**Hand-over after visit: press-tool customer, stripper plates**

The customer builds press tools and wants a stock die spring, ISO 10243 light-load class, to push stripper plates and pressure pads back after each stroke. Their present source delivers late, and springs in one set differ in force. Our distributors would take the same size, so plan for 50,000 a year.

**What it fits**
- Hole 25 mm, rod 12.5 mm, free length 152 mm within 1%, all to ISO 10243.
- Some tools guide the spring only by the hole and others only by the rod. Either must guide it with no more than 1 mm of play on diameter, and it must never bind.
- It sits between flat pocket floors. Each end should bear round at least 240°, so that the plate isn't pushed over.

**What it does** (all travel measured from free length)
- Tools hold it 8 mm compressed when open.
- Production tools press it to 35 mm. It must give at least 400 N there and last a million strokes.
- Short-run tools press it to 55 mm and accept early replacement. Force there must be 650 to 900 N; their retaining bolts are sized for that.
- Setters sometimes go 5 mm too deep. The spring must not go solid when that happens.

**Surroundings**
Oil mist, damp storage, 0 to 100 °C. Setters pick springs by the ISO 10243 class colour, so it has to stay readable.

**Price**
Works cost under €4, to sell at about €9.

**Who makes it**
We do: a general spring and wire-forming works with a press shop, tool room, machining, heat treatment, grinding, surface finishing and assembly. Wire, strip, bar, tube, mouldings, fasteners and plating come from the usual trade suppliers.

**Design reasoning**

## What the tool asks of the spring

The two forces set the rate. 400 N at 35 mm needs at least 11.4 N/mm; 650 to 900 N at 55 mm needs 11.8 to 16.4 N/mm. I aim at 14 N/mm, which leaves room for 10% of scatter either way.

| Case | Travel | Force at 14 N/mm |
|---|---|---|
| Tool open | 8 mm | 112 N |
| Production stroke | 35 mm | 490 N |
| Short-run stroke | 55 mm | 770 N |
| Set too deep | 60 mm | 840 N |

At 60 mm the spring is 92 mm long, so its solid length, coat included, must be less. I rate the travel at 40% of free length, 60.8 mm, which covers this case.

## Filling the ring between hole and rod

Either guide must work alone with 1 mm of play or less. The finished outside must therefore be at least 24 mm and the bore at most 13.5 mm, which makes the wire about 5.25 mm wide or more. The axial thickness is still free.

| Option | Result | Verdict |
|---|---|---|
| Round wire filling the ring, 5.25 mm | Even at 16.4 N/mm it needs 79,000 × 5.25⁴ / (8 × 18.75³ × 16.4) = 69 turns, about 365 mm solid | Far too long |
| Thinner round wire, 3.9 mm, close to the hole | Force and travel can be had, but the bore is about 16.3 mm: 3.8 mm of play on the rod | Fails in rod-guided tools |
| Helix cut from steel tube | A 24.1 × 13.3 mm tube 152 mm long weighs 378 g, and half becomes chips along a 1.7 m slot | Loses on the €4 aim |
| Flat wire wound on edge | Width fills the ring; thickness sets the rate | Chosen |

The coil is 24.1 mm outside and 13.3 mm inside, from wire 5.4 mm wide. With 0.06 mm of coat per face, the play is 0.78 mm in the hole and 0.68 mm on the rod. The coil grows about 0.05 mm in diameter as it closes, so it still runs free.

## Thickness against turns

The wire is 2.7 mm thick, with 28.25 active turns. Treated as a straight bar in torsion, its constant is 0.229 × 5.4 × 2.7³ = 24.3 mm⁴, and the rate is 79,000 × 24.3 / (2π × 28.25 × 9.35³) = 13.3 N/mm. The tight curvature stiffens it; I estimate 14 N/mm, to be confirmed on the load tester.

Solid length is two 0.6 mm tips plus 29.25 turns of coated wire: 1.2 + 29.25 × 2.82 = 83.7 mm. That leaves 8.3 mm at the too-deep setting.

Wire of 2.8 mm would need about 31 active turns for the same rate and go solid at about 95 mm, over the 92 allowed. Wire of 2.5 mm would raise the stress by about (2.7/2.5)² − 1 = 17%.

## Keeping the wire flat as it bends

The mean diameter is only 3.5 times the wire width. Coiling shortens the inner edge by 2.7/9.35 = 29%, and about half of that goes into thickness, some 0.4 mm. Plain rectangular wire would then stack to 1.2 + 29.25 × 3.22 = 95 mm and bind. I buy keystone wire, 0.4 mm thinner at the inner edge and 0.4 mm thicker at the outer, which coiling evens out to about 2.7 mm. The corners are rounded to 0.8 mm, because powder draws thin on a sharp edge.

## Lasting a million strokes

From 8 to 35 mm the force changes by 378 N. The straight-bar stress range is 378 × 9.35 / (0.246 × 5.4 × 2.7²) = 365 MPa. Curvature raises it at the bore to an estimated 435 MPa. I expect unpeened wire to endure about 400 MPa and peened wire about 550, so the spring is shot peened. The gaps, about 2.6 mm as coiled, let 0.6 mm shot through to the bore.

At 60 mm the peak is about 970 MPa by the same estimate. Pressing the spring solid beforehand takes it to about 1,100 MPa, so later strokes stay below what it has already seen. I expect this presetting to shorten it by 1.2 mm, so it is coiled and ground to 153.2 mm.

## Ends that push straight

Open ends would bear on a point and tilt. Each end has one closed turn at 2.71 mm pitch, ground from full thickness down to a 0.6 mm tip. The flat spans (1 − 0.6/2.71) × 360 = 280°. A 1.0 mm tip would leave only 227°; a much thinner one would burn or break in grinding. The 0.01 mm hairline over the tip keeps powder out and shuts under the first few newtons, so the tip bears steel on steel.

At 8.1 mean diameters long, the spring would buckle at roughly 20% deflection, about 30 mm. It relies on the customer's hole or rod.

## Material and route

| Piece | Material | Process |
|---|---|---|
| Spring, one piece | Oil-tempered chromium-silicon spring steel, 54SiCr6 | Cold coiled, stress relieved, end ground, shot peened, powder coated, preset, sorted by force, oiled |

Chromium-silicon wire holds its load at 100 °C better than plain carbon wire and costs less than stainless. Bought already tempered, it needs no hardening after coiling, just stress relief.

| Step | What it asks of the shape |
|---|---|
| Coil | One wire section and one diameter throughout; only the pitch changes. The cut-off leaves the tip slanted at 40° |
| Stress relieve | Nothing beyond an even section |
| Grind | A closed turn at each end, with enough wire left at the tip |
| Peen | Open gaps, and no cutting afterwards |
| Coat | Allowance in hole, bore and solid length |
| Preset | 1.2 mm of extra length |
| Sort by force, then oil | Nothing more |

Green powder gives the class colour and keeps damp off the steel where it reaches. Zinc plating would risk hydrogen embrittlement in steel this hard. Presetting comes after coating, so the coat must survive being pressed solid.

With 10% scatter, two springs could differ by 847 − 693 = 154 N at 55 mm. Each is therefore pressed to 55 mm on the load tester after presetting and put into one of five bands, 31 N wide. A pack holds springs of one band only.

The wire, powder and oil are bought. There are no inserts or fasteners.

## Fitting it in the tool

Clean the flat-bottomed pockets, seat springs from one pack, since colour doesn't show their force, pass the rods or bolts through where used, and tighten evenly to 8 mm of compression. Then check the real stroke before running.

## Check against the brief

| Target | Verdict |
|---|---|
| Hole 25, rod 12.5, play up to 1 mm | Met at nominal size: 0.78 and 0.68 mm coated, about 0.73 mm each when closed, or then 0.85 mm on the rod where powder misses the bore. Coiling may therefore stray only 0.22 mm under or 0.15 mm over, which a trial coil has yet to show |
| Free length 152 mm within 1% | Met by design; 153.2 mm, still inside, if presetting takes out nothing. Prove the set on a trial coil |
| End bearing 240° | Met: 280° on the flat of the wire; its rounded edges join later |
| 400 N at 35 mm | Met by calculation: 490 N, 441 at 10% low; to be tested |
| 650 to 900 N at 55 mm | Expected: 770 N, 693 to 847 with 10% scatter, but on an estimated rate. If the load tester puts the mean outside 13.2 to 14.8 N/mm, the active turns must change |
| Even force within a set | Held by sorting, which adds handling: two springs from one pack differ by at most 31 N at 55 mm, 4%, against 154 N unsorted. The customer has yet to say whether that is close enough |
| Not solid at 60 mm | Not shown yet: 8.3 mm left, 6.8 mm if the free length is 1% short, provided coiling evens the wire to 2.7 mm. Another 6.8/29.25 = 0.23 mm would use that up; measure the solid length and correct the keystone if need be |
| A million strokes to 35 mm | To be tested; estimated range 435 MPa against 550 where peened, but against only about 400 where the turns open, see below |
| 0 to 100 °C | Steel and baked powder suit it; load loss when hot to be tested |
| Readable colour, damp storage | Green outside; the bore relies on the oil dip, see below; wear and rust to be tested |
| Works cost under €4 | Not costed. Served by coiling instead of cutting, pre-tempered wire and one piece; needs a wire quote and step times |
| 50,000 a year, delivered on time | Not shown; machine hours and stock to be planned from the same step times |

Weak spots:
- Strokes to 55 mm swing the stress by about 760 MPa, so life there is short.
- Powder hardly reaches deep into the bore, where rust would start first. The preset spring is therefore dipped in clear rust-preventive oil, at the cost of one more step.
- Neither shot nor powder enters the closed hairlines, and the thin tips rub there. Unpeened wire endures only about 400 MPa, and where the turns open the range may reach the estimated 435, so a million strokes are in doubt there. Life tests must settle this before release; if springs break there, the end turns must be coiled with a gap that shot can enter.
- Stress relief could dominate the cost unless the furnace runs full.

The oil dip and the sorting by force leave the spring's shape alone, but we won't release it for sale without them. One question for the customer: is 31 N close enough between the springs of one set?

design.py (build123d, millimetres) builds the pieces and their assembly, and ends with product, the parts list, where each made piece names the folder of its shop programs. Its other words: order: each copy with the way it comes from, and how far; part_of: the larger machine; yearly: how many are made in a year; spec: the ratings, loads, sizes and flows of such a product.

FILE: design.py
"""Die spring, ISO 10243 light load (green): flat wire wound on edge, ends closed and ground, peened and preset."""

from build123d import *


FREE_LENGTH = 152
SET_ALLOWANCE = 1.2  # coiled and ground so much longer; presetting takes it out
OUTER_D = 24.1  # runs in the ISO 10243 hole of 25
WIRE_W = 5.4  # radial; leaves a bore of 13.3 for the ISO 10243 rod of 12.5
WIRE_T = 2.7  # axial, as coiled
KEYSTONE = 0.4  # the wire is bought so much thinner inside and thicker outside; coiling evens it
WIRE_R = 0.8  # corners
ACTIVE_TURNS = 28.25  # right-handed, between two closed turns
TIP_T = 0.6  # wire left at the tip; the ground face then spans 280 degrees
TIP_SLANT = 40  # of the wire's sheared end, from the radius at the bore
TIP_ROLL = 6
COAT = 0.06  # thickness of the powder

RATE = 14  # N/mm
MAX_TRAVEL = 0.4 * FREE_LENGTH  # 850 N at a length of 91

OUTER_R = OUTER_D / 2
MEAN_R = OUTER_R - WIRE_W / 2
INNER_R = OUTER_R - WIRE_W
END_PITCH = WIRE_T + 0.01  # closed: powder can't enter the hairline, and from 4 N the tip bears steel on steel
ACTIVE_Z = TIP_T + WIRE_T / 2  # middle of the wire where the turns open
SOLID_LENGTH = 2 * TIP_T + (ACTIVE_TURNS + 1) * (WIRE_T + 2 * COAT)
TIP_FACE = Plane((INNER_R, 0, 0), z_dir=Vector(0, -1, 0).rotate(Axis.Z, -TIP_SLANT))


def active_pitch(length):
    return (length - 2 * ACTIVE_Z) / ACTIVE_TURNS


def coil(first, last, pitch):
    """Wire wound about Z from one turn count to another; turn 0 lies on +X, where the turns open."""
    z = ACTIVE_Z + first * pitch
    with BuildPart() as wire:
        with BuildLine():
            Helix(pitch, (last - first) * pitch, MEAN_R, center=(0, 0, z))
        with BuildSketch(Plane.XZ), Locations((MEAN_R, z)):
            RectangleRounded(WIRE_W, WIRE_T, WIRE_R)
        sweep(is_frenet=True)
    return wire.part.rotate(Axis.Z, 360 * first)


def make_spring(length=FREE_LENGTH):
    with BuildPart() as end_turn:
        # First quarter of the closed turn; its slanted tip laps onto the next turn
        add(coil(-9 / 8, -3 / 4, END_PITCH))
        split(bisect_by=TIP_FACE, keep=Keep.BOTTOM)
        # Rest of the turn, and the ground bearing face
        add(coil(-3 / 4, 0, END_PITCH))
        split(bisect_by=Plane.XY, keep=Keep.TOP)

    pitch = active_pitch(length)
    whole = int(ACTIVE_TURNS)
    with BuildPart() as spring:
        # Active turns
        with Locations([(0, 0, n * pitch) for n in range(whole)]):
            add(coil(0, 1, pitch))
        if ACTIVE_TURNS > whole:
            add(coil(whole, ACTIVE_TURNS, pitch))
        # Closed ends; the far one is like the near one
        with Locations(Location(), Pos(Z=length) * Rot(Z=360 * ACTIVE_TURNS) * Rot(X=180)):
            add(end_turn.part)
    return spring.part


if __name__ == "__main__":
    spring = make_spring()
    assembly = Compound(children=[
        Location((0, 0, OUTER_R), (-90, 0, 90 + TIP_ROLL)) * spring,  # Spring-1
    ])

product = {
    "name": "Die spring, ISO 10243 light load, 25 x 152",
    "yearly": 50000,
    # The tool has the seats, the stops and the rod or pocket, without which the spring buckles.
    "part_of": "press tool",
    "pieces": {
        # Oil-tempered chromium-silicon wire 54SiCr6, and the paint is a baked powder
        "Spring": {"folder": "spring", "material": "spring steel", "finish": "#14853a paint"},
    },
    "order": [{"put": ["Spring-1"]}],
    "spec": {
        "size": [OUTER_D, FREE_LENGTH, OUTER_D],
        "grams": 190,
        "celsius": [-30, 120],
        "mates": [["Spring-1", "ISO 10243 hole 25"], ["Spring-1", "ISO 10243 rod 12.5"]],
        # The limit, at 40% travel: 980 MPa of shear at the bore, under the 1100 to which it is preset.
        # For long life, from 5% to 25% travel: 120 to 610 MPa, within the range of 550 that peened wire endures.
        "loads": [{"on": "Spring-1", "newtons": round(RATE * MAX_TRAVEL), "way": [0, 1, 0], "at": [0, 0, OUTER_R]}],
    },
}
